Our university's automation engineering department needs a small round mobile base to show at a careers fair. It should wander about a hall by itself, steer round people's feet, walls and table legs, and make visitors stop and ask how it works. They must be able to see its working parts from above and from the sides without opening it. Students will later set small experiments on top and reprogram it.

It runs indoors, on dry hard floors with taped cables, thin mat edges and shallow ramps. It must turn on the spot in a crowd. Students program it over a nine-way serial lead, on the 24-pin BASIC Stamp module (5 V, pin rows 15.24 mm apart) that we teach with. Our bench balance chargers serve two-cell lithium-ion packs (7.4 V nominal, 8.4 V and 1 A on charge). Their leads end in four-pole M8 plugs to IEC 61076-2-104, coding A.

We build it ourselves. We have a university workshop with the usual machines for metal, plastics and wood, printers and an electronics bench, and trade suppliers for stock, components and subcontract work of most kinds.

| Need | Target or limit |
|---|---|
| Quantity | 1 a year |
| Circle swept when turning on the spot, loose leads included | 360 mm at most |
| Height | 150 mm at most |
| Mass without payload | 3.5 kg at most |
| Payload | 1 kg at the centre of the top, its centre of mass up to 50 mm above the surface |
| Speed, loaded, at any state of charge | at least 0.15 m/s |
| Floor | square edges of 2 mm; ramps of 1:20 |
| Obstacles noticed | ahead and to both front quarters, 0.1 to 2 m |
| Running time | 8 h on one charge |
| Average electrical power | 4 W |
| Switching off and charging | one switch cuts all power; both done without opening it |

## Design

The base has to turn on the spot in a crowd, so I want a round body that spins about its own centre and has nothing rigid outside its circle. Two driven wheels on a line through the centre do that. Four driven wheels would scrub sideways in every turn and need two more motors. Wheels outside the disc would catch chair legs, so mine stand in slots inside it.

Visitors must see in from all sides. I stack three clear discs on columns: drive and batteries below, electronics in the middle, the top free for the payload. The discs are 300 mm across. The obstacle sensors reach 145 mm from the centre and the switch lever 148 mm, so the rim shields both.

Sheet thickness follows from sag and mass. With 1 kg at mid-span between column pairs 244 mm apart, a 6 mm acrylic disc sags 9.81 × 244³ / (48 × 3000 × 5400) = 0.18 mm. At 3 mm it would sag eight times as much, about 1.5 mm. Three 6 mm discs weigh about 1.5 kg; 10 mm sheet would add 1 kg and break the 3.5 kg limit. Polycarbonate is tougher but scratches sooner. For one robot I rout the discs from cast sheet. A laser is quicker, but leaves heat stress at the edges, where acrylic can craze.

**What the motors must do**

I expect 2.85 kg, or 3.85 kg loaded: 37.8 N. On a 1:20 ramp the slope takes 1.9 N, the sliding supports about 2.2 N and the tyres' rolling 0.6 N. Pulling away at 0.5 m/s² adds 1.9 N. That makes 6.6 N at a radius of 41.5 mm, or 0.14 N m per wheel.

I choose 37 mm spur gearmotors, 100 rpm at 12 V, and run them from 7.4 V to suit the chargers. They turn at 62 rpm unloaded, which is 0.27 m/s on 83 mm tyres. At 0.6 N m per ampere, the 0.5 A that each resettable fuse holds gives 0.30 N m continuously, and stall gives 0.68 N m. Gearing for twice the speed would halve the continuous torque to 0.15 N m and leave hardly any margin.

The gearbox's own bushes carry the wheel. If the skids carried nothing, each wheel would take 19 N, 12.5 mm beyond the boss. With 11 N of side grip at the floor, 41.5 mm below, the bending is 19 × 12.5 + 11 × 41.5 = 694 N mm. That puts about 33 MPa in the 6 mm shaft, so I add no outer bearing. The maker's load limits for the bushes are still to be checked.

Each gearmotor hangs on a piece of 50 × 50 × 5 aluminium angle with its foot under the motor. Two dowels 36 mm apart hold the toe: 0.1 mm of play over that length is 0.16° at each wheel. The angle stands 50 mm tall, and this sets the 51 mm gap between discs. The wheels are turned aluminium with a stretched nitrile O-ring as the tyre.

**Keeping both tyres on the floor**

The body needs support fore and aft. With a single skid, the centre of mass would have to lie well to that side. Even 20 mm behind the axle gives only 28 × 20 = 560 N mm, and loaded braking at 2 m/s² takes about 700 N mm, so it would pitch onto its nose. Two fixed skids are no better: a 2 mm edge under the front one lifts the axle by about 1 mm and the wheels spin. Swivel castors kick sideways at each reversal.

So the front skid is fixed, 90 mm ahead of the axle, and the rear one is a sprung plunger 100 mm behind it. The spring gives 0.24 N/mm × 19 mm = 4.6 N as fitted. With the centre of mass an estimated 3.6 mm behind the axle, the front skid carries about 4 N and the tyres 19 N.

The plunger rises 7 mm, which lets the front skid climb 7 × 90/100 = 6.3 mm. The foot of a 1:20 ramp asks for 4.5 mm. At the plunger's stop the rear rim and the nearest screw heads clear the floor by about 0.6 mm, so there is no more rise to be had with the disc 11 mm up. Both skids are turned acetal, which slides well. The plunger's 22° cone rides up edges in reverse. Its turned aluminium guide bears on the body and again on the stem.

**Seeing, power and wiring**

A bumper notices nothing until it touches. I use three bought ultrasonic rangers, facing ahead and 46° to each side, which measure from 20 mm to 3 m. Each stands on a short piece of drilled aluminium angle.

Two packs of 7.4 V and 2.6 Ah hold 38 Wh against the 32 Wh needed, but neither can help the other out. One feeds the motors and the other the logic, so a stalled motor can't reset the controller. They stand in a bent aluminium cradle behind the motors. A two-pole toggle on a panel under the middle disc's rim cuts both packs. Pushed down, it also connects them to two M8 charge sockets beside it, so the robot can't drive while it charges.

The controller board carries the module, serial socket and a breadboard. A second board drives the motors through MOSFET bridges; an old bipolar bridge would lose about 2 V of the 7.4. A third holds the packs' fuses. All three are etched FR4 on nylon screws and spacers. Their bridges, regulators and fuses aren't in the model yet.

Ranger and motor leads rise through a 20 mm hole at the centre; pack and panel leads use a slot at the rear. Each duty has its own plug size, so none fits a socket of another duty, though two of the same duty can still be swapped, so they must be marked. One cable tie gathers the slack.

**Putting it together**

The drives, front skid, rangers and batteries go onto the bottom disc first, then the rear skid and lower columns. The middle disc is fitted out on the bench and lowered on while the leads are fed through. The upper columns' studs clamp it. Four screws hold the top disc, so the boards are quickly reached. I tighten those to 0.2 N m: about 250 N on 53 mm² of column end, or 5 MPa on the acrylic.

**Check against the brief**

- Quantity: met. Everything is made from stock or bought, with no tooling.
- Swept circle: met, at 300 mm, since no lead hangs loose. A fixed test lead would miss it: pulled out straight, 145 mm beyond the tie would reach about 190 mm from the centre and sweep 380 mm, or more if the tie shifted, since it hangs on the leads alone. So a meter clips to the ground loop on the controller board instead, and only on the bench.
- Height: met, 135.4 mm over the top screws.
- Mass: 2.85 kg by estimate, to be weighed.
- Payload: met on the level, as long as the driver board ramps the speed at 0.5 m/s². Above about 1 m/s² the nose lifts. Pulling away at 0.5 m/s² up a 1:20 ramp uses about 350 of the 359 N mm that hold the nose down, so that is to be tested; if it lifts, the driver board must pull away more gently. A load more than about 36 mm behind the centre lifts the nose even at rest.
- Speed: met by calculation. With the packs down to 6 V, loaded and on the ramp, it still makes about 0.17 m/s, with 0.06 A of idling losses in each motor.
- 2 mm edges: to be tested. At 0.2 m/s the robot carries 0.057 J, and lifting the front skid takes 0.008 J, but the impact loses some. If it sticks, the front skid's 4 mm round must give way to a cone like the plunger's. A 3 mm edge is marginal, and the ranger bolts end 4 mm above the floor.
- 1:20 ramp: the geometry is met, the loaded start to be tested. The foot of a 1:12 ramp needs 7.5 mm of climb and strands it.
- Obstacles: range and directions are met by the rangers' rating. Thin table legs and soft clothing return weak echoes, so those are to be tested. They look out 46 mm above the floor, so they can miss low objects, and nothing looks backwards. Someone behind it could fall over it, so in a crowd the program turns it on the spot and never backs up, and students who reprogram it must keep that rule; if it strands, it has to be freed by hand.
- Running time and 4 W: missed at the full 4 W. The logic takes 1.5 W, and the other 2.5 W empties the motor pack in about 7.6 h, so it needs cells of at least 2.8 Ah. The real draw is to be tested. As drawn, eight hours allow the motor pack 0.32 A. Friction takes about 0.10 A per motor, which leaves 0.06 A each for idling losses.
- Switch and charging: met. The switch is a small toggle at the rear, not an emergency stop.
- Visible working parts: met, through clear discs and open sides, though the driver board hides much of the right motor from above.
- Serial lead and module: met, by a nine-way socket facing right between the discs and a 24-pin one with rows 15.24 mm apart.

I leave out wheel encoders. Differences between the motors must be trimmed in the program, and it won't hold a long straight line. That suits wandering, but will limit later experiments.

design.py (build123d, millimetres) builds the pieces and their assembly, and ends with product, the parts list, where each made piece names the folder of its shop programs. Its other words: bodies: what moves as one, the first standing still; joins: how the copies of a body hold; joints: a tree, each at 0 in the pose drawn; holds_by: the pair that keeps a setting, or hand, or load; lifted: off the floor for this move; flexible: thin and springy; stops: copies that meet at the end of a range; rolls: how it runs on the floor; springs: their two ends; cables: drawn only; order: each copy with the way it comes from, and how far; show: about six seconds of the product at work; along: threaded on before the wire is fixed; carries: the load of its use; yearly: how many are made in a year; spec: the ratings, loads, sizes and flows of such a product; drives: what moves each axis; tools: tool points with their payload. Part 1 of 2:

FILE: design.py
"""A round three-deck robot on two driven wheels. It looks along -y; the axle lies along x."""

import math
from collections import namedtuple

from build123d import *


# Decks and columns
DECK_D, DECK_T, DECK_CHAMFER = 300, 6, 0.5
CLEARANCE, STOREY = 11, 51
DECK_Z = [CLEARANCE + k * (DECK_T + STOREY) for k in range(3)]  # undersides
LOWER, UPPER, ROOF = (z + DECK_T for z in DECK_Z)  # upper faces
COLUMN_D, COLUMN_CHAMFER = 10, 0.3
COLUMNS = [(sx * 122, sy * 53) for sx in (1, -1) for sy in (-1, 1)]
STUD_L, STUD_THREAD, STUD_CHAMFER = 12, 7.8, 0.5  # M4, under each column
STUD_PILOT_D, STUD_PILOT_L, STUD_LEAD = 4.3, 3, 0.6  # centres the column in the deck
COLUMN_THREAD, COLUMN_DRILLED, COLUMN_SINK_D = 10.5, 13, 4.6  # M4, in the top of each column
M3_CLEAR, M4_CLEAR, M3_DRILL, M4_DRILL = 3.4, 4.5, 2.5, 3.3
THREAD_PITCH, PAN_HEAD = {3: 0.5, 4: 0.7}, {3: (5.6, 2.4), 4: (8, 3.1)}
WASHER_D, WASHER_T = {3: 7, 4: 9}, {3: 0.5, 4: 0.8}
NUT_FLATS, NUT_H = {3: 5.5, 4: 7}, {3: 2.4}
LOCK_NUT_H, LOCK_NUT_HEX = 4, {3: 2.4, 4: 2.2}  # above the flange; the M4 nut is the low kind, for the short studs
WAVE_T = 0.5  # captive wave washers keep a light clamp on the acrylic, drawn flat
SLOT_W, LOWER_SLOT_L, UPPER_SLOT_L = 14, 76, 68  # wheel slots
CENTRE_HOLE_D = 20  # for the ranger and motor leads
LEAD_SLOT, LEAD_SLOT_AT = (62, 12), (64, 77)  # for the leads of the packs and the rear panel

# Gearmotor of the 37 mm class: six M3 on a 31 mm circle, a 6 mm D shaft 7 mm off centre
GEARBOX_D, GEARBOX_L, GEARBOX_X = 36.8, 24, 85.5
CAN_D, CAN_L, CAP_L = 34.5, 24, 6
CAN_SEAM_AT, CAN_SEAM = 4, 0.4  # round the can, behind the gearbox
SHAFT_D, SHAFT_L, SHAFT_OFF, SHAFT_FLAT, FLAT_L = 6, 22, 7, 5.4, 12
BOSS_D, BOSS_H = 12, 6.5
FACE_PCD, FACE_DEPTH = 31, 4
FACE_HOLES = [(FACE_PCD / 2 * math.cos(math.radians(a)), SHAFT_OFF + FACE_PCD / 2 * math.sin(math.radians(a))) for a in range(0, 360, 60)]
TAG_SPAN, TAG_L, TAG_ANGLE = 24.1, 5.6, 45

# Wheel: a disc with an O-ring as its tyre
TRACK, TYRE_PITCH_D, TYRE_CORD = 209, 80, 3
AXLE_Z = (TYRE_PITCH_D + TYRE_CORD) / 2
WHEEL_D, WHEEL_W, WHEEL_CHAMFER = 79.5, 6, 0.3
HUB_D, HUB_L, HUB_CHAMFER = 14, 7, 0.5
BORE_D = 6  # H8
HUB_CAP, HUB_VENT_D = 1.5, 4  # the shaft's end seats on the cap, which sets the track
SET_SCREW_Z = -WHEEL_W / 2 - HUB_L / 2

# Motor bracket, from 50 x 50 x 5 angle
MOUNT_LEG, MOUNT_T, MOUNT_W = 50, 5, 37
MOUNT_SHAFT_Y = AXLE_Z - LOWER
MOUNT_PILOT_D = 12.3
MOUNT_FEET = [(x, z) for x in (-12, 12) for z in (14, 42)]  # tapped M3
MOUNT_DOWELS = [(0, 10), (0, 46)]  # they keep the two axles in line
DOWEL_D, DOWEL_L, DOWEL_TIGHT_D, DOWEL_FREE_D = 3, 10, 2.97, 3.1  # ISO 2338, pressed into the bracket and free in the deck

# Rangers, and their brackets from 40 x 15 x 3 angle
RANGER_HEADINGS, RANGER_R, RANGER_H = (-46, 0, 46), 125, 29
STAND_W, STAND_H, STAND_FOOT, STAND_T = 46, 40, 15, 3
STAND_FEET = [(x, 9.5) for x in (-12, 12)]
WIRE_HOLE_D, WIRE_HOLE_H, WIRE_SINK_D = 6, 7.5, 7
RANGER_W, RANGER_HIGH, RANGER_SPACER = 45.7, 21.3, 5
RANGER_HOLES, RANGER_HOLE_D = [(s * 20.3, s * 8.1) for s in (1, -1)], 3.2
EYE_D, EYE_L, EYE_MOUTH, EYE_DEPTH, EYE_HORN, EYE_X = 16, 12, 13, 2.5, 3, 13
RANGER_PIN_END, RANGER_PIN_Z = -18, 2.9

# Skids. The rear one is a sprung plunger: the tyres keep their load with the front one 5 mm up, and at the foot of a 1:20 ramp
SKID_D, SKID_ROUND, FRONT_SKID_Y = 14, 4, -90
SKID_THREAD, SKID_DRILLED = 7.8, 8.6
REAR_SKID_Y, SKID_RISE, SKID_DROP = 100, 7, 2
PLUNGER_D, PLUNGER_H, STEM_D, STEM_END = 17.9, 20, 7.8, 3.5
SOLE_D, SOLE_ANGLE = 3, 22  # the cone rides up an edge
SOLE_H = (PLUNGER_D - SOLE_D) / 2 * math.tan(math.radians(SOLE_ANGLE))
GUIDE_D, GUIDE_T, GUIDE_BOSS_D, GUIDE_H = 38, 5, 22, 25
GUIDE_BORE, GUIDE_SPRING_D, GUIDE_STEM_D, GUIDE_ROOF = 18, 12, 8, 4
GUIDE_SEAT_D, GUIDE_PILOT_D, GUIDE_PILOT_H, GUIDE_CHAMFER = 22, 21.7, 5.5, 0.4
GUIDE_HOLES = [(x, 0) for x in (-15.5, 15.5)]  # tapped M3
GUIDE_STEP = PLUNGER_H + SKID_RISE - LOWER  # ends the rise before the rear studs or the deck's rim meet the floor
CLIP_GROOVE_D, CLIP_GROOVE_W, CLIP_T = 6, 0.75, 0.7  # DIN 6799 size 6
CLIP_Z = LOWER + GUIDE_H + SKID_DROP
SPRING_D, SPRING_WIRE, SPRING_COILS, SPRING_FREE = 11, 0.7, 8, 37
SPRING_FITTED = LOWER + GUIDE_H - GUIDE_ROOF - PLUNGER_H

# Two battery packs, one behind the other, in a sheet cradle
PACK_L, PACK_T, PACK_H, PACK_ROUND = 68, 20.5, 41, 10
CRADLE_T, CRADLE_R, CRADLE_L, CRADLE_FRONT = 1.5, 1.5, 92, 33
TAB_W, TAB_X, TAB_H, TAB_ROUND = 12, 16, 34.5, 3
LIP_L, LIP_ANGLE = 6.5, 35  # the tabs lean in over the packs' shoulders
FOAM_T, FOAM_SQUEEZED, FOAM_H, FOAM_Z, FOAM_ROUND = 2, 1.4, 20, 22, 1
CRADLE_W = 2 * (PACK_T + FOAM_SQUEEZED + CRADLE_T)
CRADLE_Y = CRADLE_FRONT + CRADLE_W / 2
PACK_Y = [-PACK_T / 2, PACK_T / 2]
POST_D, POST_H, POST_GAP = 10, 7, 0.5  # nylon posts stop the packs endwise
CRADLE_HOLES = [(s * (PACK_L / 2 + POST_GAP + POST_D / 2), y) for s in (1, -1) for y in PACK_Y]

# Rear panel, from the rangers' angle; it hangs under the middle deck's rim and carries the main switch and two charge sockets
PANEL_BEARING, PANEL_R, PANEL_W, PANEL_ROW = -17, 133, 60, 24
SWITCH_HOLE_D, SWITCH_TAB_HOLE_D, SWITCH_TAB_AT = 6.2, 2.4, 6.4
SWITCH_CASE, SWITCH_BUSH_D, SWITCH_BUSH_L, SWITCH_PIVOT, SWITCH_TILT = (13.2, 12.2, 9.7), 6, 9, 6.9, 10
SWITCH_KEY, SWITCH_WASHER_D, SWITCH_WASHER_T, SWITCH_TAB = (0.4, 0.9), 11, 0.6, (2, 1.5)
SWITCH_TAG_PITCH, SWITCH_TAG_L = (4.7, 4.8), 4.2
CHARGE_X, CHARGE_HOLE_D = (-21, 21), 10.2  # for the motor pack and the logic pack
CHARGE_MATE, CHARGE_CORE, CHARGE_DEEP, CHARGE_PIN_CIRCLE = 8, 5.4, 7, 3.5  # IEC 61076-2-104: M8, coding A, four female contacts
CHARGE_THREAD, CHARGE_TAIL, CHARGE_CUP, CHARGE_FLANGE, CHARGE_NUT = 10, 12, 3, (13, 3), (12, 2.5)
CHARGE_CONTACTS = [tuple(Vector(CHARGE_PIN_CIRCLE / 2, 0).rotate(Axis.Z, a))[:2] for a in range(45, 360, 90)]  # plus, mid tap, minus, thermistor

# Circuit boards: outline, place on the middle deck, spacer, screw holes
PCB_T, PCB_ROUND, PCB_HOLE_D, PIN_HOLE_D, PIN_W, PIN_TAIL = 1.6, 2, 3.2, 1, 0.6, 3.2
PITCH = 2.54
CONTACT_GAP = PIN_W - 0.04  # the spring contacts grip their pins
CONTROL_SIZE, CONTROL_AT, CONTROL_SPACER = (104, 78), (0, -58), 6
CONTROL_HOLES = [(sx * 47.5, sy * 35) for sx in (1, -1) for sy in (-1, 1)]
LOOP_PADS, LOOP_H, LOOP_R = [(-45, 16), (-20, 16)], 13.5, 6  # a wire loop on ground, for a probe's clip
LOW_SPACER = 3
DRIVER_SIZE, DRIVER_AT = (74, 58), (-55, 21)
DRIVER_HOLES = [(x, y) for x in (-33, 19) for y in (-9, 25)]
FUSE_SIZE, FUSE_AT = (60, 36), (64, 46)
FUSE_HOLES = [(-24, -6), (12, -6)]
BREAD_SIZE, BREAD_AT, BREAD_ROWS = (35, 46, 8.5), (32, -7), 17
BREAD_X = [s * (1.5 + k) * PITCH for s in (-1, 1) for k in range(4, -1, -1)]
BREAD_Y = [(k - (BREAD_ROWS - 1) / 2) * PITCH for k in range(BREAD_ROWS)]
STRIP_H, DIP_SPAN, DIP_SOCKET_H, MODULE_LIFT = 8.5, 15.24, 4.5, 2
DSUB_L, DSUB_H, DSUB_FRONT, DSUB_BACK, DSUB_POSTS = 30.8, 12.5, 7.8, 4.4, 25  # DE-9
DSUB_PITCH, DSUB_ROWS = 2.77, 2.84
DSUB_WALL, DSUB_POST_FLATS, DSUB_NUT_L, DSUB_SHANK_D = 2.5, 4.8, 4, 3
# JST connectors. Widths are what stands beyond the outer pins; mouth is measured from the pins of a side-entry socket
Series = namedtuple("Series", "pitch pin socket_w socket_t socket_h floor mouth plug_w plug_t plug_h")
XH = Series(pitch=2.5, pin=0.6, socket_w=4.9, socket_t=5.75, socket_h=7, floor=2, mouth=9.2, plug_w=3.2, plug_t=4.1, plug_h=7.8)
PH = Series(pitch=2, pin=0.5, socket_w=3.9, socket_t=4.8, socket_h=6, floor=1.4, mouth=6.25, plug_w=2.6, plug_t=3.4, plug_h=6.85)
PLUG_GRIP, CRIMP_DEPTH = 0.04, 2
# Each duty has a plug of its own, which enters no other socket
JST = {"feed": (XH, 2), "ranger": (XH, 3), "pack": (XH, 4), "panel": (XH, 10), "motor": (PH, 2)}
IDC_L, IDC_T, IDC_H, IDC_EXIT, IDC_SEAT = 30.4, 6, 12.5, 9, 2.5  # IEC 60603-13, 20 ways
RIBBON_W, RIBBON_T = 25.4, 0.9
TIE_AT, TIE_BORE, TIE_W, TIE_T, TIE_TAIL, TIE_LEAN = (41, -5, 109), 9, 4.8, 1.3, 14.5, 16
SIGNAL_WIRE, POWER_WIRE, JUMPER_WIRE = 1.2, 1.4, 0.6


def row(count, pitch=PITCH):
    return [(k - (count - 1) / 2) * pitch for k in range(count)]


# Pins of each kind of socket, in the order of their numbers
PINS = {
    **{kind: [(x, 0) for x in row(ways, series.pitch)] for kind, (series, ways) in JST.items()},
    "strip16": [(x, 0) for x in row(16)],
    "strip13": [(x, 0) for x in row(13)],
    "socket20": [(x, y) for x in row(10) for y in row(2)[::-1]],
    "header20": [(x, y) for x in row(10) for y in row(2)],
    "dip24": [(x, -DIP_SPAN / 2) for x in row(12)] + [(x, DIP_SPAN / 2) for x in row(12)[::-1]],
    "dsub9": [(x, 0) for x in row(5, DSUB_PITCH)[::-1]] + [(x, -DSUB_ROWS) for x in row(4, DSUB_PITCH)[::-1]],
}
# Sockets on each board: kind, x, y, angle
CONTROL_SOCKETS = {
    "J1": ("feed", 17, 34.5, 0),  # logic supply
    "J2": ("dsub9", DSUB_FRONT - CONTROL_SIZE[0] / 2, -12.5, -90),  # programming
    "J3": ("strip16", BREAD_AT[0] + BREAD_X[0] - 2 * PITCH, BREAD_AT[1] - PITCH / 2, 90),  # P0 to P15
    "J4": ("strip13", BREAD_AT[0] + PITCH / 2, BREAD_AT[1] + 10 * PITCH, 0),  # supply rails
    "J5": ("socket20", 4, -7, 90),  # expansion
    "J6": ("ranger", 5, 34.5, 0),  # right ranger
    "J7": ("ranger", 5, 27.5, 0),  # middle ranger
    "J8": ("ranger", 5, 20.5, 0),  # left ranger
    "A1": ("dip24", -28, -8.5, -90),
}
DRIVER_SOCKETS = {
    "J1": ("feed", DRIVER_SIZE[0] / 2 - XH.mouth, 8, 90),  # motor supply
    "J2": ("motor", DRIVER_SIZE[0] / 2 - PH.mouth, -10, 90),  # right motor
    "J3": ("motor", DRIVER_SIZE[0] / 2 - PH.mouth, -1, 90),  # left motor
    "J4": ("header20", 11, -20, 0),  # ribbon
}
FUSE_SOCKETS = {
    "J1": ("pack", 21.5, FUSE_SIZE[1] / 2 - XH.mouth, 180),  # motor pack
    "J2": ("pack", 7.5, FUSE_SIZE[1] / 2 - XH.mouth, 180),  # logic pack
    "J3": ("panel", -14.5, FUSE_SIZE[1] / 2 - XH.mouth, 180),  # main switch and charge sockets
    "J4": ("feed", FUSE_SIZE[0] / 2 - XH.mouth, -3.5, 90),  # motor feed
    "J5": ("feed", FUSE_SIZE[0] / 2 - XH.mouth, -12.5, 90),  # logic feed
}

ON, UNDER = (Align.CENTER, Align.CENTER, Align.MIN), (Align.CENTER, Align.CENTER, Align.MAX)
UP, DOWN, FLIP = (0, 0, 1), (0, 0, -1), Rot(180, 0, 0)


def seat(socket):
    _, x, y, angle = socket
    return Pos(x, y) * Rot(0, 0, angle)


def spot(place, *point):
    return (place * Pos(*point)).position


def heading(place, *way):
    return spot(place, *way) - place.position


def pins_of(socket):
    return [tuple(spot(seat(socket), *pin))[:2] for pin in PINS[socket[0]]]


def entry(kind, side):
    """Where a JST plug stands in its socket."""
    series = JST[kind][0]
    return Pos(0, series.socket_h - series.mouth, series.socket_t / 2) * Rot(90, 0, 0) if side else Pos(0, -0.5)


# Where the sub-assemblies stand
SIDES = [Rot(0, 0, a) for a in (0, 180)]  # left, right
MOTORS = [s * Plane((GEARBOX_X, 0, AXLE_Z), (0, 1, 0), (1, 0, 0)).location for s in SIDES]
WHEELS = [m * Pos(0, 0, TRACK / 2 - GEARBOX_X) for m in MOTORS]
CAPS = [m * Pos(0, SHAFT_OFF, -GEARBOX_L - CAN_L - CAP_L) * Rot(0, 0, TAG_ANGLE) for m in MOTORS]
MOUNTS = [s * Plane((GEARBOX_X + MOUNT_T, 0, LOWER), (0, -1, 0), (-1, 0, 0)).location for s in SIDES]
STANDS = [Rot(0, 0, a) * Plane((0, -RANGER_R, LOWER), (-1, 0, 0), (0, 1, 0)).location for a in RANGER_HEADINGS]
RANGERS = [s * Pos(0, RANGER_H, -RANGER_SPACER) * Rot(0, 180, 0) for s in STANDS]
CRADLE = Pos(0, CRADLE_Y, LOWER)
PACKS = [CRADLE * Pos(0, y, CRADLE_T) for y in PACK_Y]
PANEL = Rot(0, 0, PANEL_BEARING) * Plane((0, PANEL_R, DECK_Z[1]), (-1, 0, 0), (0, -1, 0)).location
SWITCH = PANEL * Plane((0, PANEL_ROW, STAND_T), (0, -1, 0), (0, 0, -1)).location  # its x points up
CHARGE_SOCKETS = [PANEL * Pos(x, PANEL_ROW) * FLIP for x in CHARGE_X]
CONTROL = Pos(*CONTROL_AT, UPPER + CONTROL_SPACER + PCB_T)  # the boards' upper faces
DRIVER = Pos(*DRIVER_AT, UPPER + LOW_SPACER + PCB_T)
FUSE = Pos(*FUSE_AT, UPPER + LOW_SPACER + PCB_T)
BREAD = CONTROL * Pos(*BREAD_AT)
ADAPTER = BREAD * Pos((BREAD_X[1] + BREAD_X[2]) / 2, (BREAD_Y[2] + BREAD_Y[11]) / 2, BREAD_SIZE[2]) * Rot(0, 0, 90)
RIBBON_PLUGS = [p * Pos(0, 0, IDC_SEAT) for p in (ADAPTER, DRIVER * seat(DRIVER_SOCKETS["J4"]))]
SIDE_SOCKETS = [DRIVER * seat(DRIVER_SOCKETS["J1"])] + [FUSE * seat(FUSE_SOCKETS[ref]) for ref in ("J4", "J5")]
MOTOR_SOCKETS = [DRIVER * seat(DRIVER_SOCKETS[ref]) for ref in ("J3", "J2")]
PACK_SOCKETS = [FUSE * seat(FUSE_SOCKETS[ref]) for ref in ("J1", "J2")]
PANEL_SOCKET = FUSE * seat(FUSE_SOCKETS["J3"])
RANGER_SOCKETS = [CONTROL * seat(CONTROL_SOCKETS[ref]) for ref in ("J6", "J7", "J8")]
POWER_PLUGS = [s * entry("feed", True) for s in SIDE_SOCKETS] + [CONTROL * seat(CONTROL_SOCKETS["J1"]) * entry("feed", False)]
MOTOR_PLUGS = [s * entry("motor", True) for s in MOTOR_SOCKETS]
PACK_PLUGS = [s * entry("pack", True) for s in PACK_SOCKETS]
PANEL_PLUG = PANEL_SOCKET * entry("panel", True)
RANGER_PLUGS = [s * entry("ranger", False) for s in RANGER_SOCKETS]

# Screw places on the decks
MOUNT_SCREWS = [tuple(spot(m, x, 0, z))[:2] for m in MOUNTS for x, z in MOUNT_FEET]
STAND_SCREWS = [tuple(spot(s, x, 0, z))[:2] for s in STANDS for x, z in STAND_FEET]
PANEL_SCREWS = [tuple(spot(PANEL, x, 0, z))[:2] for x, z in STAND_FEET]
DOWELS = [tuple(spot(m, x, 0, z))[:2] for m in MOUNTS for x, z in MOUNT_DOWELS]
GUIDE_SCREWS = [(x, REAR_SKID_Y + y) for x, y in GUIDE_HOLES]
CRADLE_SCREWS = [(x, CRADLE_Y + y) for x, y in CRADLE_HOLES]
CONTROL_SCREWS = [tuple(spot(CONTROL, *h))[:2] for h in CONTROL_HOLES]
LOW_SCREWS = [tuple(spot(board, *h))[:2] for board, holes in ((DRIVER, DRIVER_HOLES), (FUSE, FUSE_HOLES)) for h in holes]
FOOT_SCREWS, DECK_BOLTS = MOUNT_SCREWS + GUIDE_SCREWS, STAND_SCREWS + CRADLE_SCREWS
LOWER_M3 = FOOT_SCREWS + DECK_BOLTS + [(0, FRONT_SKID_Y)]
DSUB_LOCKS = [tuple(spot(seat(CONTROL_SOCKETS["J2"]), x, -DSUB_ROWS))[:2] for x in row(2, DSUB_POSTS)]
WHEEL_SLOTS = [(s * TRACK / 2, 0) for s in (1, -1)]

# The ribbon's edge between its plugs, and the bearing of its width
RIBBON_WAY = [((28, -80, 106), 68), ((28.5, -78, 111.5), 53), ((25, -75, 116.5), 48), ((19, -70, 118.5), 48), ((11, -63, 117), 48),
              ((2, -55, 112), 48), ((-6, -47, 107), 47), ((-14, -39, 105), 44), ((-25, -29, 108), 38), ((-37, -18, 112), 26),
              ((-49, -5, 112), 13), ((-56, 5, 107), 5), ((-57, 10, 99), 0), ((-57, 9, 93), 0)]
RIBBON_START = spot(RIBBON_PLUGS[0], -RIBBON_W / 2, -IDC_T / 2, IDC_EXIT)
RIBBON_END = spot(RIBBON_PLUGS[1], -RIBBON_W / 2, IDC_T / 2, IDC_EXIT)
RIBBON_EDGE = [RIBBON_START, *(Vector(p) for p, _ in RIBBON_WAY), RIBBON_END]


def tangents(points, first, last):
    """The direction of a smooth line at each of its points."""
    steps = [b - a for a, b in zip(points, points[1:])]
    return [Vector(first), *((a / a.dot(a) + b / b.dot(b)).normalized() for a, b in zip(steps, steps[1:])), Vector(last)]


# ---------------------------------------------------------------- made pieces


def rim(deck):
    return deck.edges().filter_by(GeomType.CIRCLE).group_by(SortBy.RADIUS)[-1]


def make_top_deck():
    with BuildPart() as deck:
        Cylinder(DECK_D / 2, DECK_T, align=ON)
        chamfer(rim(deck), DECK_CHAMFER)
        with Locations(*COLUMNS):
            Hole(M4_CLEAR / 2)
    return deck.part


def make_middle_deck():
    with BuildPart() as deck:
        with BuildSketch():
            Circle(DECK_D / 2)
            Circle(CENTRE_HOLE_D / 2, mode=Mode.SUBTRACT)
            with Locations(*WHEEL_SLOTS):
                SlotOverall(UPPER_SLOT_L, SLOT_W, rotation=90, mode=Mode.SUBTRACT)
            with Locations(LEAD_SLOT_AT):
                SlotOverall(*LEAD_SLOT, mode=Mode.SUBTRACT)
        extrude(amount=DECK_T)
        chamfer(rim(deck), DECK_CHAMFER)
        with Locations(*COLUMNS):
            Hole(M4_CLEAR / 2)
        with Locations(*CONTROL_SCREWS, *LOW_SCREWS, *PANEL_SCREWS):
            Hole(M3_CLEAR / 2)
    return deck.part


def make_bottom_deck():
    with BuildPart() as deck:
        with BuildSketch():
            Circle(DECK_D / 2)
            with Locations(*WHEEL_SLOTS):
                SlotOverall(LOWER_SLOT_L, SLOT_W, rotation=90, mode=Mode.SUBTRACT)
        extrude(amount=DECK_T)
        chamfer(rim(deck), DECK_CHAMFER)
        with Locations(*COLUMNS):
            Hole(M4_CLEAR / 2)
        with Locations(*LOWER_M3):
            Hole(M3_CLEAR / 2)
        with Locations(*DOWELS):
            Hole(DOWEL_FREE_D / 2)
        with Locations((0, REAR_SKID_Y)):
            Hole(GUIDE_SEAT_D / 2)
    return deck.part


def make_column():
    with BuildPart() as column:
        Cylinder(COLUMN_D / 2, STOREY, align=ON)
        chamfer(column.edges().filter_by(GeomType.CIRCLE), COLUMN_CHAMFER)
        Cylinder(STUD_PILOT_D / 2, STUD_PILOT_L, align=UNDER)
        with Locations((0, 0, -STUD_PILOT_L)):
            Cone(4 / 2, STUD_PILOT_D / 2, STUD_LEAD, align=UNDER)
        Cylinder(4 / 2, STUD_L, align=UNDER)
        chamfer(column.edges().group_by(Axis.Z)[0], STUD_CHAMFER)
        with Locations((0, 0, STOREY)):
            Hole(M4_DRILL / 2, COLUMN_DRILLED)
            CounterSinkHole(4 / 2, COLUMN_SINK_D / 2, COLUMN_THREAD, 90)
    return column.part


def make_motor_bracket():
    """The angle's heel lies along x; y runs up the face plate and z along the foot."""
    with BuildPart() as bracket:
        with BuildSketch():
            Rectangle(MOUNT_W, MOUNT_LEG - MOUNT_W / 2, align=(Align.CENTER, Align.MIN))
            with Locations((0, MOUNT_LEG - MOUNT_W / 2)):
                Circle(MOUNT_W / 2)
        extrude(amount=MOUNT_T)
        with Locations((0, MOUNT_SHAFT_Y)):
            Hole(MOUNT_PILOT_D / 2)
            with Locations(*FACE_HOLES):
                Hole(M3_CLEAR / 2)
        Box(MOUNT_W, MOUNT_T, MOUNT_LEG, align=(Align.CENTER, Align.MIN, Align.MIN))
        with Locations(Plane.XZ), Locations(*MOUNT_FEET):
            Hole(3 / 2, MOUNT_T)
        with Locations(Plane.XZ), Locations(*MOUNT_DOWELS):
            Hole(DOWEL_TIGHT_D / 2, MOUNT_T)
    return bracket.part


def make_wheel():
    with BuildPart() as wheel:
        Cylinder(WHEEL_D / 2, WHEEL_W)
        chamfer(wheel.edges().filter_by(GeomType.CIRCLE), WHEEL_CHAMFER)
        Torus(TYRE_PITCH_D / 2, TYRE_CORD / 2, mode=Mode.SUBTRACT)
        with Locations((0, 0, -WHEEL_W / 2)):
            Cylinder(HUB_D / 2, HUB_L, align=UNDER)
        with Locations((0, 0, WHEEL_W / 2)):
            Cylinder(HUB_D / 2, HUB_CAP, align=ON)
            chamfer(wheel.edges().group_by(Axis.Z)[-1], HUB_CHAMFER)
            Cylinder(BORE_D / 2, WHEEL_W + HUB_L, align=UNDER, mode=Mode.SUBTRACT)
        Hole(HUB_VENT_D / 2)
        chamfer(wheel.edges().group_by(Axis.Z)[0], HUB_CHAMFER)
        with Locations(Location((0, 0, SET_SCREW_Z), (-90, 0, 0))):
            Cylinder(3 / 2, HUB_D / 2, align=ON, mode=Mode.SUBTRACT)
    return wheel.part


def make_ranger_bracket():
    """The angle's heel lies along x; y runs up the face plate and z along the foot."""
    with BuildPart() as bracket:
        Box(STAND_W, STAND_H, STAND_T, align=(Align.CENTER, Align.MIN, Align.MIN))
        with Locations(*[(-x, RANGER_H + y) for x, y in RANGER_HOLES]):
            Hole(RANGER_HOLE_D / 2)
        with Locations(Pos(0, WIRE_HOLE_H, STAND_T), Pos(0, WIRE_HOLE_H) * FLIP):
            CounterSinkHole(WIRE_HOLE_D / 2, WIRE_SINK_D / 2, counter_sink_angle=90)  # no edge bears on the wires
        Box(STAND_W, STAND_T, STAND_FOOT, align=(Align.CENTER, Align.MIN, Align.MIN))
        with Locations(Plane.XZ), Locations(*STAND_FEET):
            Hole(M3_CLEAR / 2, STAND_T)
    return bracket.part


def make_rear_panel():
    """The angle's heel lies along x; y runs down the face plate and z along the foot."""
    with BuildPart() as panel:
        Box(PANEL_W, STAND_H, STAND_T, align=(Align.CENTER, Align.MIN, Align.MIN))
        with Locations((0, PANEL_ROW)):
            Hole(SWITCH_HOLE_D / 2)
        with Locations((0, PANEL_ROW + SWITCH_TAB_AT)):
            Hole(SWITCH_TAB_HOLE_D / 2)
        with Locations(*[(x, PANEL_ROW) for x in CHARGE_X]):
            Hole(CHARGE_HOLE_D / 2)
        Box(PANEL_W, STAND_T, STAND_FOOT, align=(Align.CENTER, Align.MIN, Align.MIN))
        with Locations(Plane.XZ), Locations(*STAND_FEET):
            Hole(M3_CLEAR / 2, STAND_T)
    return panel.part


def make_front_skid():
    with BuildPart() as skid:
        Cylinder(SKID_D / 2, CLEARANCE, align=ON)
        fillet(skid.edges().group_by(Axis.Z)[0], SKID_ROUND)
        with Locations((0, 0, CLEARANCE)):
            Hole(M3_DRILL / 2, SKID_DRILLED)
            Hole(3 / 2, SKID_THREAD)
    return skid.part


def make_rear_skid():
    with BuildPart() as skid:
        Cone(SOLE_D / 2, PLUNGER_D / 2, SOLE_H, align=ON)
        with Locations((0, 0, SOLE_H)):
            Cylinder(PLUNGER_D / 2, PLUNGER_H - SOLE_H, align=ON)
        chamfer(skid.edges().group_by(Axis.Z)[-1], GUIDE_CHAMFER)
        with Locations((0, 0, PLUNGER_H)):
            Cylinder(STEM_D / 2, CLIP_Z + STEM_END - PLUNGER_H, align=ON)  # centres the spring, and bears in the guide's roof
        chamfer(skid.edges().group_by(Axis.Z)[-1], GUIDE_CHAMFER)
        with BuildSketch(Plane.XY.offset(CLIP_Z + CLIP_T - CLIP_GROOVE_W)):
            Circle(STEM_D)
            Circle(CLIP_GROOVE_D / 2, mode=Mode.SUBTRACT)
        extrude(amount=CLIP_GROOVE_W, mode=Mode.SUBTRACT)
    return skid.part


def make_skid_guide():
    with BuildPart() as guide:
        Cylinder(GUIDE_D / 2, GUIDE_T, align=ON)
        Cylinder(GUIDE_BOSS_D / 2, GUIDE_H, align=ON)
        Cylinder(GUIDE_PILOT_D / 2, GUIDE_PILOT_H, align=UNDER)
        chamfer(guide.edges().group_by(Axis.Z)[-1], GUIDE_CHAMFER)
        with Locations(Pos(0, 0, -GUIDE_PILOT_H) * FLIP):
            Hole(GUIDE_BORE / 2, GUIDE_PILOT_H + GUIDE_STEP)
            CounterBoreHole(GUIDE_STEM_D / 2, GUIDE_SPRING_D / 2, GUIDE_PILOT_H + GUIDE_H - GUIDE_ROOF)
        chamfer(guide.edges().group_by(Axis.Z)[0], GUIDE_CHAMFER)
        with Locations(*GUIDE_HOLES):
            Hole(3 / 2)
    return guide.part


def make_skid_spring():  # 0.24 N/mm, 4.6 N as fitted and 6.2 N at the stop; the coils are drawn as a tube
    with BuildPart() as spring:
        Cylinder(SPRING_D / 2, SPRING_FITTED, align=ON)
        Hole(SPRING_D / 2 - SPRING_WIRE)
    return spring.part


def make_battery_cradle():
    bend, y, lean = CRADLE_R + CRADLE_T, (CRADLE_W - CRADLE_T) / 2, math.radians(LIP_ANGLE)
    half = [(y, CRADLE_T / 2), (y, TAB_H), (y - LIP_L * math.sin(lean), TAB_H + LIP_L * math.cos(lean))]
    with BuildPart() as cradle:
        with BuildSketch(Plane.YZ):
            with BuildLine():
                FilletPolyline(*[(-y, z) for y, z in half[::-1]], *half, radius=CRADLE_R + CRADLE_T / 2)
            trace(line_width=CRADLE_T)
        extrude(amount=TAB_X + TAB_W / 2, both=True)
        Box(2 * TAB_X - TAB_W, CRADLE_W, 2 * TAB_H, align=ON, mode=Mode.SUBTRACT)
        fillet([e for e in cradle.edges() if e.center().Z > TAB_H + LIP_L / 2 and e.length < 2 * CRADLE_T], TAB_ROUND)
        with BuildSketch():
            RectangleRounded(CRADLE_L, CRADLE_W - 2 * bend, TAB_ROUND)
            with Locations(*CRADLE_HOLES):
                Circle(M3_CLEAR / 2, mode=Mode.SUBTRACT)
        extrude(amount=CRADLE_T)
    return cradle.part


def make_foam_pad():
    with BuildPart() as pad:
        with BuildSketch():
            RectangleRounded(TAB_W, FOAM_H, FOAM_ROUND)
        extrude(amount=FOAM_T)
    return pad.part


def circuit_board(size, holes, sockets, pads=()):
    with BuildPart() as board:
        with BuildSketch():
            RectangleRounded(*size, PCB_ROUND)
            with Locations(*holes):
                Circle(PCB_HOLE_D / 2, mode=Mode.SUBTRACT)
            with Locations(*[pin for socket in sockets.values() for pin in pins_of(socket)], *pads):
                Circle(PIN_HOLE_D / 2, mode=Mode.SUBTRACT)
        extrude(amount=PCB_T)
    return board.part


def make_controller_board():
    return circuit_board(CONTROL_SIZE, CONTROL_HOLES + DSUB_LOCKS, CONTROL_SOCKETS, LOOP_PADS)


def make_driver_board():
    return circuit_board(DRIVER_SIZE, DRIVER_HOLES, DRIVER_SOCKETS)


def make_fuse_board():
    return circuit_board(FUSE_SIZE, FUSE_HOLES, FUSE_SOCKETS)


# ---------------------------------------------------------------- bought: drive, packs, switch and charge sockets


def make_gearmotor():
    with BuildPart() as motor:
        with Locations((0, SHAFT_OFF)):
            Cylinder(GEARBOX_D / 2, GEARBOX_L, align=UNDER)
            chamfer(motor.edges().filter_by(GeomType.CIRCLE), 0.4)
            Cylinder(CAN_D / 2, GEARBOX_L + CAN_L, align=UNDER)
        with BuildSketch(Plane.XY.offset(-GEARBOX_L - CAN_SEAM_AT)), Locations((0, SHAFT_OFF)):
            Circle(GEARBOX_D / 2)
            Circle(CAN_D / 2 - CAN_SEAM, mode=Mode.SUBTRACT)
        extrude(amount=-CAN_SEAM, mode=Mode.SUBTRACT)
        with Locations(*FACE_HOLES):
            Hole(3 / 2, FACE_DEPTH)
        Cylinder(BOSS_D / 2, BOSS_H, align=ON)  # holds the output bush
        chamfer(motor.edges().group_by(Axis.Z)[-1], 1)
        Hole(SHAFT_D / 2 + 0.03, BOSS_H)
    return motor.part


def make_brush_cap():
    with BuildPart() as cap:
        Cylinder(CAN_D / 2, CAP_L, align=ON)
        fillet(cap.edges().group_by(Axis.Z)[0], 1)
        Cylinder(4.5, 1.2, align=UNDER)  # rear bush
        with GridLocations(TAG_SPAN, 0, 2, 1):
            Box(0.5, 2.8, TAG_L, align=UNDER)
    return cap.part


def make_output_shaft():
    with BuildPart() as shaft:
        with Locations((0, 0, SHAFT_L)):
            Cylinder(SHAFT_D / 2 - 0.01, SHAFT_L + BOSS_H - 0.1, align=UNDER)  # 6 g8
            chamfer(shaft.edges().group_by(Axis.Z)[-1], 0.4)
        with Locations((0, SHAFT_FLAT - SHAFT_D / 2, SHAFT_L)):
            Box(SHAFT_D, SHAFT_D, FLAT_L, align=(Align.CENTER, Align.MIN, Align.MAX), mode=Mode.SUBTRACT)
    return shaft.part


def make_capacitor():  # across the motor's tags
    with BuildPart() as capacitor:
        Cylinder(2.5, 2.2)
        fillet(capacitor.edges().filter_by(GeomType.CIRCLE), 0.8)
        Cylinder(0.25, TAG_SPAN - 0.5, rotation=(0, 90, 0))
    return capacitor.part


def make_tyre():
    with BuildPart() as tyre:
        Torus(TYRE_PITCH_D / 2, TYRE_CORD / 2)
    return tyre.part


def make_battery_pack():
    with BuildPart() as pack:
        Box(PACK_L, PACK_T, PACK_H, align=ON)
        fillet(pack.edges().filter_by(Axis.X), PACK_ROUND)
        fillet([e for f in pack.faces().filter_by(Axis.X) for e in f.edges()], 1.5)
    return pack.part


def make_switch_bush():
    with BuildPart() as bush:
        Box(*SWITCH_CASE[:2], 0.6, align=UNDER)
        Cylinder(SWITCH_BUSH_D / 2, SWITCH_BUSH_L, align=ON)
        with Locations((0, 0, SWITCH_BUSH_L)):
            Hole(2.2, 4.5)
        with Locations((SWITCH_BUSH_D / 2, 0)):
            Box(*SWITCH_KEY, SWITCH_BUSH_L, align=(Align.MAX, Align.CENTER, Align.MIN), mode=Mode.SUBTRACT)  # keyway
    return bush.part


def make_switch_case():
    with BuildPart() as case:
        with Locations((0, 0, -SWITCH_CASE[2])):
            Box(SWITCH_CASE[0] - 0.4, SWITCH_CASE[1] - 0.4, SWITCH_CASE[2] - 0.6, align=ON)
            with GridLocations(*SWITCH_TAG_PITCH, 3, 2):
                Box(0.8, 2, SWITCH_TAG_L, align=UNDER)
    return case.part


def make_switch_lever():
    with BuildPart() as lever:
        Sphere(2.16)
        Cone(1, 1.3, 9.5, align=ON)
        with Locations((0, 0, 9.5)):
            Sphere(1.3)
    return lever.part


def make_switch_nut():
    return nut(SWITCH_BUSH_D, 8, 2)


def make_switch_washer():
    """Its key lies in the bush and its tab in the panel, so that the switch can't turn."""
    tab_w, tab_l = SWITCH_TAB
    with BuildPart() as washer:
        with BuildSketch():
            Circle(SWITCH_WASHER_D / 2)
            Rectangle(SWITCH_TAB_AT + SWITCH_WASHER_T / 2, tab_w, align=(Align.MAX, Align.CENTER))
            Circle(SWITCH_HOLE_D / 2, mode=Mode.SUBTRACT)
            with Locations((SWITCH_HOLE_D / 2, 0)):
                Rectangle(2 * SWITCH_KEY[0], SWITCH_KEY[1] - 0.1)
        extrude(amount=SWITCH_WASHER_T)
        with Locations((-SWITCH_TAB_AT, 0)):
            Box(SWITCH_WASHER_T, tab_w, tab_l, align=UNDER)
    return washer.part


def make_charge_shell():
    with BuildPart() as shell:
        Cylinder(CHARGE_FLANGE[0] / 2, CHARGE_FLANGE[1], align=ON)
        Cylinder(CHARGE_THREAD / 2, CHARGE_TAIL, align=UNDER)
        ends = shell.edges().group_by(Axis.Z)
        chamfer(ends[0] + ends[-1], 0.4)
        Hole(CHARGE_MATE / 2)
    return shell.part


def make_charge_insert():
    face = CHARGE_FLANGE[1] - 0.5
    with BuildPart() as insert:
        with Locations((0, 0, -CHARGE_TAIL)):
            Cylinder(CHARGE_MATE / 2, CHARGE_TAIL + CHARGE_FLANGE[1] - CHARGE_DEEP, align=ON)
            Cylinder(CHARGE_CORE / 2, CHARGE_TAIL + face, align=ON)
            with Locations(*CHARGE_CONTACTS):
                Cylinder(0.7, CHARGE_CUP, align=UNDER)  # solder cups
        with Locations((0, CHARGE_CORE / 2, face)):
            Box(0.9, 0.7, CHARGE_DEEP - 0.5, align=UNDER, mode=Mode.SUBTRACT)  # keyway
        with Locations(*[(*contact, face) for contact in CHARGE_CONTACTS]):
            Hole(0.55, CHARGE_DEEP)
    return insert.part


def make_charge_nut():
    return nut(CHARGE_THREAD, *CHARGE_NUT)


# ---------------------------------------------------------------- bought: rangers


def make_ranger_board():
    with BuildPart() as board:
        Box(RANGER_W, RANGER_HIGH, PCB_T, align=ON)
        with Locations(*RANGER_HOLES):
            Hole(RANGER_HOLE_D / 2)
        with Locations((-9, 1), (6, -1)):
            Box(9, 6, 1.7, align=UNDER)  # controller and amplifier
        with Locations((0, 5.5, PCB_T)):
            Box(2, 1.3, 0.8, align=ON)  # activity lamp
    return board.part


def make_transducer():
    with BuildPart() as can:
        Cylinder(EYE_D / 2, EYE_L, align=ON)
        fillet(can.edges().group_by(Axis.Z)[-1], 0.7)
        with Locations((0, 0, EYE_L)):
            Hole(EYE_MOUTH / 2, EYE_DEPTH)
        with Locations((0, 0, EYE_L - EYE_DEPTH)):
            Cone(EYE_HORN / 2, 0.5, 1.5, align=ON)  # the horn on the ceramic disc
    return can.part


def make_transducer_screen():
    with BuildPart() as screen:
        Cylinder(EYE_MOUTH / 2, EYE_DEPTH - 0.3, align=ON)
        with Locations((0, 0, 0.4)):
            Cylinder(EYE_MOUTH / 2 - 0.3, EYE_DEPTH, align=ON, mode=Mode.SUBTRACT)
        with Locations((0, 0, 0.4)):
            Torus(3.6, 0.35)
        Hole(EYE_HORN / 2)
    return screen.part


def make_ranger_header():
    with BuildPart() as header:
        with Locations((0, -RANGER_HIGH / 2 - 0.8, RANGER_PIN_Z)):
            Box(3 * PITCH, PITCH, 2 * (RANGER_PIN_Z - PCB_T))
            with GridLocations(PITCH, 0, 3, 1):
                Box(PIN_W, PITCH, PIN_W, mode=Mode.SUBTRACT)
    return header.part


def make_ranger_pins():
    top = 2.5 - RANGER_HIGH / 2
    with BuildPart() as pins:
        with Locations(*[(x, top, RANGER_PIN_Z + PIN_W / 2) for x in row(3)]):
            Box(PIN_W, top - RANGER_PIN_END, PIN_W, align=(Align.CENTER, Align.MAX, Align.MAX))
            Box(PIN_W, PIN_W, RANGER_PIN_Z + PIN_W / 2 - PCB_T, align=(Align.CENTER, Align.MAX, Align.MAX))
    return pins.part


# ---------------------------------------------------------------- bought: what stands on the boards


def tails(kind, pin=PIN_W):
    with BuildPart(mode=Mode.PRIVATE) as legs:
        with Locations(*PINS[kind]):
            Box(pin, pin, PIN_TAIL, align=UNDER)
    return legs.part


def socket_strip(kind, ways, rows):
    with BuildPart() as strip:
        Box(ways * PITCH, rows * PITCH, STRIP_H, align=ON)
        with Locations(*[(*pin, STRIP_H) for pin in PINS[kind]]):
            Box(1, 1, 6, align=UNDER, mode=Mode.SUBTRACT)
        add(tails(kind))
    return strip.part


def make_signal_strip():
    return socket_strip("strip16", 16, 1)


def make_supply_strip():
    return socket_strip("strip13", 13, 1)


def make_expansion_socket():
    return socket_strip("socket20", 10, 2)


def make_module_socket():
    with BuildPart() as socket:
        Box(12 * PITCH, DIP_SPAN + PITCH, DIP_SOCKET_H, align=ON)
        Box(10 * PITCH, DIP_SPAN - 2 * PITCH, DIP_SOCKET_H, align=ON, mode=Mode.SUBTRACT)
        Box(12 * PITCH, DIP_SPAN - 2 * PITCH, 1.2, align=ON, mode=Mode.SUBTRACT)
        with Locations(*[(*pin, DIP_SOCKET_H) for pin in PINS["dip24"]]):
            Hole(0.25, 3.5)
        add(tails("dip24"))
    return socket.part


def make_controller_module():
    with BuildPart() as module:
        Box(12 * PITCH, DIP_SPAN + 1, 1, align=ON)
        with Locations(*PINS["dip24"]):
            Cylinder(0.25, MODULE_LIFT + 3, align=UNDER)
            Box(1.2, 0.8, MODULE_LIFT, align=UNDER)  # shoulders, which seat on the socket
    return module.part


def make_module_chips():
    with BuildPart() as chips:
        for x, size in ((4, (10.2, 7.5, 1.9)), (-6, (4, 5, 1.6)), (-12, (3, 7, 1.2)), (12.5, (3.2, 7.2, 1.8))):  # interpreter, memory, serial port, resonator
            with Locations((x, 0)):
                Box(*size, align=ON)
    return chips.part


def d_outline(length, high):
    with BuildSketch(mode=Mode.PRIVATE) as outline:
        Trapezoid(length, high, 80, rotation=180)
        fillet(outline.vertices(), 2)
    return outline.sketch


DSUB_FACE = Plane((0, -DSUB_FRONT, DSUB_H / 2), (1, 0, 0), (0, -1, 0))


def make_serial_socket():
    with BuildPart() as body:
        with Locations((0, (DSUB_BACK - DSUB_FRONT) / 2)):
            Box(DSUB_L, DSUB_FRONT + DSUB_BACK, DSUB_H - 1, align=ON)
        with Locations(*[(s * DSUB_L / 2, DSUB_BACK, DSUB_WALL) for s in (1, -1)]):
            Box(11, 2 * (DSUB_FRONT + DSUB_BACK - DSUB_WALL), DSUB_H, align=ON, mode=Mode.SUBTRACT)  # room for the posts' nuts
        with Locations(DSUB_FACE), GridLocations(DSUB_POSTS, 0, 2, 1):
            Hole(DSUB_SHANK_D / 2, DSUB_WALL)
        with BuildSketch(DSUB_FACE):
            add(d_outline(16.4, 7.1))
            with Locations(*[(x, y + DSUB_ROWS / 2) for x, y in PINS["dsub9"]]):
                Circle(0.55, mode=Mode.SUBTRACT)
        extrude(amount=6.5)
        with Locations(*[(x, -DSUB_ROWS) for x in row(2, DSUB_POSTS)]):
            Cylinder(1.45, PIN_TAIL, align=UNDER)  # board locks
        add(tails("dsub9"))
    return body.part


def make_serial_shell():
    with BuildPart() as shell:
        with BuildSketch(DSUB_FACE):
            RectangleRounded(DSUB_L, DSUB_H, 1)
        extrude(amount=0.8)
        with BuildSketch(DSUB_FACE):
            add(d_outline(17.3, 7.9))
        extrude(amount=6.5)
        with BuildSketch(DSUB_FACE):
            add(d_outline(16.4, 7.1))
        extrude(amount=6.5, mode=Mode.SUBTRACT)
        with BuildSketch(DSUB_FACE):
            with GridLocations(DSUB_POSTS, 0, 2, 1):
                RegularPolygon(DSUB_POST_FLATS / 2, 6, major_radius=False)
                Circle(1.2, mode=Mode.SUBTRACT)
        extrude(amount=5.8)
        with Locations(DSUB_FACE), GridLocations(DSUB_POSTS, 0, 2, 1):
            Cylinder(DSUB_SHANK_D / 2, DSUB_WALL + DSUB_NUT_L + 2, align=UNDER)
        with BuildSketch(DSUB_FACE.offset(-DSUB_WALL)):
            with GridLocations(DSUB_POSTS, 0, 2, 1):
                RegularPolygon(DSUB_POST_FLATS / 2, 6, major_radius=False, rotation=30)
        extrude(amount=-DSUB_NUT_L)  # the posts' nuts
    return shell.part


def make_breadboard():
    with BuildPart() as bread:
        Box(*BREAD_SIZE, align=ON)
        fillet(bread.edges().filter_by(Axis.Z), 0.8)
        with BuildSketch(Plane.XY.offset(BREAD_SIZE[2])):
            Rectangle(2.5, BREAD_SIZE[1] - 4)
            with Locations(*[(x, y) for x in BREAD_X for y in BREAD_Y]):
                Rectangle(CONTACT_GAP, CONTACT_GAP)
        extrude(amount=-6.5, mode=Mode.SUBTRACT)
    return bread.part


def make_adapter_header():
    with BuildPart() as header:
        Box(10 * PITCH, 2 * PITCH, IDC_SEAT, align=ON)
        with Locations(*[(*pin, IDC_SEAT / 2) for pin in PINS["header20"]]):
            Box(PIN_W, PIN_W, IDC_SEAT + 12)
    return header.part


def make_box_header():
    with BuildPart() as header:
        Box(IDC_L + 2.6, IDC_T + 2.8, 9, align=ON)
        with Locations((0, 0, IDC_SEAT)):
            Box(IDC_L + 0.4, IDC_T + 0.4, 9, align=ON, mode=Mode.SUBTRACT)
            Box(4.4, IDC_T, 9, align=(Align.CENTER, Align.MAX, Align.MIN), mode=Mode.SUBTRACT)  # key way
            with Locations(*PINS["header20"]):
                Box(PIN_W, PIN_W, 6, align=ON)
        add(tails("header20"))
    return header.part


def make_ribbon_plug():
    with BuildPart() as plug:
        Box(IDC_L, IDC_T, IDC_H, align=ON)
        chamfer(plug.edges().filter_by(Axis.X).group_by(Axis.Z)[-1], 0.8)
        Box(3.8, IDC_T / 2 + 0.8, 6.5, align=(Align.CENTER, Align.MAX, Align.MIN))  # key
        with Locations(*[(s * IDC_L / 2, 0, 2) for s in (1, -1)]):
            Box(1.2, 3, 8, align=ON, mode=Mode.SUBTRACT)  # latch of the cover
        with Locations(*PINS["header20"]):
            Box(CONTACT_GAP, CONTACT_GAP, 6.5, align=ON, mode=Mode.SUBTRACT)
    return plug.part


def make_ribbon():
    across = [Vector(1, 0, 0).rotate(Axis.Z, a) for a in (90, *(a for _, a in RIBBON_WAY), 0)]
    middle = [p + a * RIBBON_W / 2 - RIBBON_START for p, a in zip(RIBBON_EDGE, across)]
    with BuildPart() as ribbon:
        for p, a, t in zip(middle, across, tangents(middle, (1, 0, 0), (0, -1, 0))):
            with BuildSketch(Plane(p, a, t - a * t.dot(a))):
                Rectangle(RIBBON_W, RIBBON_T)
        loft()
    return ribbon.part


def plug_width(kind):
    series, ways = JST[kind]
    return (ways - 1) * series.pitch + series.plug_w


def jst_socket(kind, side):
    series, width = JST[kind][0], plug_width(kind)
    with BuildPart() as socket:
        with Locations(entry(kind, side)):
            Box(width - series.plug_w + series.socket_w, series.socket_t, series.socket_h, align=ON)
            with Locations((0, 0, series.floor)):
                Box(width, series.plug_t - PLUG_GRIP, series.socket_h, align=ON, mode=Mode.SUBTRACT)
            with Locations(*[(x, series.socket_t / 2, series.socket_h / 2) for x in row(2, width - 1.6)]):
                Box(1.2, 2, series.socket_h, align=ON, mode=Mode.SUBTRACT)  # key ways
        with Locations(*PINS[kind]):
            Box(series.pin, series.pin, 1.8, align=ON)
            with Locations((0, 0, 1.8)):
                Box(series.pin, series.mouth - series.socket_h, series.pin, align=(Align.CENTER, Align.MAX, Align.MAX))
        add(tails(kind, series.pin))
    return socket.part


def jst_plug(kind):
    series, width = JST[kind][0], plug_width(kind)
    with BuildPart() as plug:
        with Locations((0, 0, series.floor)):
            Box(width, series.plug_t, series.plug_h, align=ON)
        chamfer(plug.edges().group_by(Axis.Z)[0], 0.4)
        with Locations(*[(x, series.plug_t / 2, series.socket_h / 2 + 0.2) for x in row(2, width - 1.6)]):
            Box(0.9, 1.4, 4, align=ON)  # keys
        with Locations(*[(*pin, series.floor + series.plug_h) for pin in PINS[kind]]):
            Box(series.pitch - 0.5, 2.4, CRIMP_DEPTH, align=UNDER, mode=Mode.SUBTRACT)  # crimp cavities
    return plug.part


def make_side_socket():
    return jst_socket("feed", side=True)

def make_motor_socket():
    return jst_socket("motor", side=True)


def make_pack_socket():
    return jst_socket("pack", side=True)


def make_panel_socket():
    return jst_socket("panel", side=True)


def make_supply_socket():
    return jst_socket("feed", side=False)


def make_ranger_socket():
    return jst_socket("ranger", side=False)


def make_power_plug():
    return jst_plug("feed")


def make_motor_plug():
    return jst_plug("motor")


def make_pack_plug():
    return jst_plug("pack")


def make_panel_plug():
    return jst_plug("panel")


def make_ranger_plug():
    return jst_plug("ranger")


def make_cable_tie():
    """Round the z axis; the tail is left on, and stands along y."""
    with BuildPart() as tie:
        with Locations((TIE_BORE / 2 + 1.5, 2.5)):
            Box(7, 5.6, 7.9)
        fillet(tie.edges(), 1.2)
        Cylinder(TIE_BORE / 2 + TIE_T, TIE_W)
        with Locations(Location((TIE_BORE / 2 + 1.5, 1), (TIE_LEAN, 0, 0))):
            Box(TIE_T, TIE_TAIL, TIE_W, align=(Align.CENTER, Align.MIN, Align.CENTER))
        Hole(TIE_BORE / 2)
    return tie.part


# ---------------------------------------------------------------- bought: fasteners


def make_cap_screw(length):  # ISO 4762 M3
    with BuildPart() as screw:
        Cylinder(2.75, 3, align=ON)
        Cylinder(1.5, length, align=UNDER)
        ends = screw.edges().group_by(Axis.Z)
        chamfer(ends[0] + ends[-1], 0.3)
        with BuildSketch(Plane.XY.offset(3)):
            RegularPolygon(1.25, 6, major_radius=False)
        extrude(amount=-1.6, mode=Mode.SUBTRACT)
    return screw.part


def make_pan_screw(length, d=3):  # ISO 7045
    head_d, head_h = PAN_HEAD[d]
    with BuildPart() as screw:
        Cylinder(head_d / 2, head_h, align=ON)
        fillet(screw.edges().group_by(Axis.Z)[-1], head_h - 1.1)
        Cylinder(d / 2, length, align=UNDER)
        chamfer(screw.edges().group_by(Axis.Z)[0], d / 10)
        with BuildSketch(Plane.XY.offset(head_h)):
            Rectangle(head_d / 2, head_d / 8)
            Rectangle(head_d / 8, head_d / 2)
        extrude(amount=1 - head_h, mode=Mode.SUBTRACT)
    return screw.part


def make_sems_screw(length, d=3):
    """A pan head screw whose wave washer and plain washer are captive. The plain washer bears on z = 0."""
    with BuildPart() as screw:
        Cylinder(WASHER_D[d] / 2, WASHER_T[d], align=ON)
        Cylinder(WASHER_D[d] / 2 - 0.4, WASHER_T[d] + WAVE_T, align=ON)
        with Locations((0, 0, WASHER_T[d] + WAVE_T)):
            add(make_pan_screw(length, d))
    return screw.part


def make_set_screw():  # ISO 4026 M3 x 5
    with BuildPart() as screw:
        Cylinder(1.5, 5, align=UNDER)
        chamfer(screw.edges().group_by(Axis.Z)[0], 0.36)
        with BuildSketch():
            RegularPolygon(0.75, 6, major_radius=False)
        extrude(amount=-1.6, mode=Mode.SUBTRACT)
    return screw.part


def make_dowel():  # ISO 2338
    with BuildPart() as dowel:
        Cylinder(DOWEL_D / 2, DOWEL_L, align=ON)
        chamfer(dowel.edges().filter_by(GeomType.CIRCLE), 0.3)
    return dowel.part


def nut(d, flats, high):
    with BuildPart() as body:
        Cylinder(0.58 * flats, high, align=ON)
        chamfer(body.edges().filter_by(GeomType.CIRCLE), 0.07 * flats)
        with BuildSketch():
            RegularPolygon(flats / 2, 6, major_radius=False)
        extrude(amount=high, mode=Mode.INTERSECT)
        Hole(d / 2)
    return body.part


def make_nut(d):  # ISO 4032
    return nut(d, NUT_FLATS[d], NUT_H[d])


def make_lock_nut(d):
    """With a nylon insert, and a smooth flange in place of a washer."""
    with BuildPart() as body:
        Cylinder(WASHER_D[d] / 2, WASHER_T[d], align=ON)
        with Locations((0, 0, WASHER_T[d])):
            add(nut(d, NUT_FLATS[d], LOCK_NUT_HEX[d]))
        with Locations((0, 0, WASHER_T[d] + LOCK_NUT_HEX[d])):
            Cone(0.47 * NUT_FLATS[d], 0.4 * NUT_FLATS[d], LOCK_NUT_H - LOCK_NUT_HEX[d], align=ON)
        Hole(d / 2)
    return body.part


def sleeve(d, bore, high):
    with BuildPart() as body:
        Cylinder(d / 2, high, align=ON)
        Hole(bore / 2)
    return body.part


def make_pack_post():
    return sleeve(POST_D, 3.2, POST_H)


def make_spacer(length):
    return sleeve(6, 3.2, length)


def make_e_clip():  # DIN 6799 size 6
    with BuildPart() as clip:
        add(sleeve(12, CLIP_GROOVE_D, CLIP_T))
        Box(12, 5.2, CLIP_T, align=(Align.MIN, Align.CENTER, Align.MIN), mode=Mode.SUBTRACT)
    return clip.part


# ---------------------------------------------------------------- wiring


def wire(colour, d, points, ways):
    return {"d": d, "finish": f"{colour} plastic", "through": [["chassis", list(p), list(w)] for p, w in zip(points, ways)]}


def lead(colours, d, start, way, end):
    """Wires side by side along one way. start, end: their terminals and the direction in which the wires run there."""
    (first, out), (last, into) = start, end
    points = [sum(first, Vector()) / len(first), *map(Vector, way), sum(last, Vector()) / len(last)]
    ways = tangents(points, out, into)
    sides = [(first[-1] - first[0]).normalized()]
    for before, now in zip(ways, ways[1:]):
        sides.append(sides[-1] - (before + now) * (sides[-1].dot(now) / (1 + before.dot(now))))
    wanted = last[-1] - last[0]
    twist = math.degrees(math.atan2(sides[-1].cross(wanted).dot(ways[-1]), sides[-1].dot(wanted)))
    sides = [s.rotate(Axis((0, 0, 0), w), twist * k / (len(ways) - 1)) for k, (s, w) in enumerate(zip(sides, ways))]
    return [wire(colour, d, [a, *(p + s * shift for p, s in zip(points[1:-1], sides[1:-1])), b], ways)
            for colour, shift, a, b in zip(colours, row(len(colours), d + 0.05), first, last)]


def at_plug(plug, kind="feed", leaving=False, poles=slice(None)):
    series = JST[kind][0]
    return [spot(plug, *pin, series.floor + series.plug_h - CRIMP_DEPTH) for pin in PINS[kind][poles]], heading(plug, 0, 0, 1 if leaving else -1)


def through_tie(y, z):
    """Where a lead lies in the tie, from right to left."""
    return [Vector(TIE_AT) + Vector(x, y, z) for x in (7, 0, -7)]


def ranger_lead(k, colours, way):
    ranger, low = RANGERS[k], WIRE_HOLE_H - RANGER_H
    start = [spot(ranger, x, RANGER_PIN_END, RANGER_PIN_Z) for x in row(3)], heading(ranger, 0, -1, 0)
    through_bracket = [spot(ranger, 0, low - 1.4, -2), spot(ranger, 0, low - 0.6, -RANGER_SPACER - STAND_T), spot(ranger, 0, low + 1.5, -20)]
    return lead(colours, SIGNAL_WIRE, start, through_bracket + way, at_plug(RANGER_PLUGS[k], "ranger"))


def motor_lead(k, way):
    start = [spot(CAPS[k], x, 0, -TAG_L) for x in row(2, TAG_SPAN)], heading(CAPS[k], 0, 0, -1)
    return lead(("red", "brown"), POWER_WIRE, start, way, at_plug(MOTOR_PLUGS[k], "motor"))


def down_the_slot(start):
    x = sum(p.X for p in start[0]) / len(start[0])
    return [(x, LEAD_SLOT_AT[1] - 3, UPPER + 5), (x, LEAD_SLOT_AT[1], UPPER - 2), (x, LEAD_SLOT_AT[1], DECK_Z[1] - 4)]


def pack_lead(k, way):
    """Plus, mid tap, minus and thermistor."""
    start = at_plug(PACK_PLUGS[k], "pack", leaving=True)
    end = [spot(PACKS[k], PACK_L / 2, y, PACK_H - 10) for y in row(4, 2)], (-1, 0, 0)
    return lead(("red", "white", "black", "yellow"), POWER_WIRE, start, down_the_slot(start) + way, end)


def switch_tag(k, position):
    """Of pole k: the upper (1), middle (0) or lower (-1) tag."""
    return spot(SWITCH, position * SWITCH_TAG_PITCH[0], row(2, -SWITCH_TAG_PITCH[1])[k], -SWITCH_CASE[2] - SWITCH_TAG_L)


def charge_cups(k):
    return [spot(CHARGE_SOCKETS[k], *contact, -CHARGE_TAIL - CHARGE_CUP) for contact in CHARGE_CONTACTS]


def switch_lead(k, poles, way):
    """The pack is on the middle tag, which the lever closes with the one that it leans away from: down, as drawn, charges, and up runs."""
    start = at_plug(PANEL_PLUG, "panel", leaving=True, poles=poles)
    end = [switch_tag(k, 0), switch_tag(k, -1)], heading(SWITCH, 0, 0, 1)
    return lead(("red", "orange"), POWER_WIRE, start, down_the_slot(start) + way, end)


def charge_lead(k, poles, way):
    """Mid tap, minus and thermistor come from the fuse board, and plus from the switch's upper tag."""
    start, out = at_plug(PANEL_PLUG, "panel", leaving=True, poles=poles), heading(SWITCH, 0, 0, 1)
    tag, (plus, *others) = switch_tag(k, 1), charge_cups(k)
    link = wire("red", POWER_WIRE, [tag, (tag + plus) / 2 - out * 9 + Vector(0, 0, 3), plus], [-out, (plus - tag).normalized(), out])
    return [link, *lead(("white", "black", "yellow"), POWER_WIRE, start, down_the_slot(start) + way, (others, out))]


def ground_loop():
    (left, y), (right, _) = LOOP_PADS
    points = [(left, 0), (left, LOOP_H - LOOP_R), (left + LOOP_R, LOOP_H), (right - LOOP_R, LOOP_H), (right, LOOP_H - LOOP_R), (right, 0)]
    return wire("black", SIGNAL_WIRE, [spot(CONTROL, x, y, z) for x, z in points], [UP, UP, (1, 0, 0), (1, 0, 0), DOWN, DOWN])


def jumper(colour, socket, pin, bread_row):
    a = spot(CONTROL, *pins_of(CONTROL_SOCKETS[socket])[pin], STRIP_H)
    b = spot(BREAD, BREAD_X[0], BREAD_Y[bread_row], BREAD_SIZE[2])
    return wire(colour, JUMPER_WIRE, [a, (a + b) / 2 + Vector(0, 0, 0.3 * (b - a).length + 1), b], [(0, 0, 1), (b - a).normalized(), (0, 0, -1)])


def copies(name, *numbers):
    return [f"{name}-{n}" for n in numbers]


def every(name, count, first=1):
    return copies(name, *range(first, first + count))
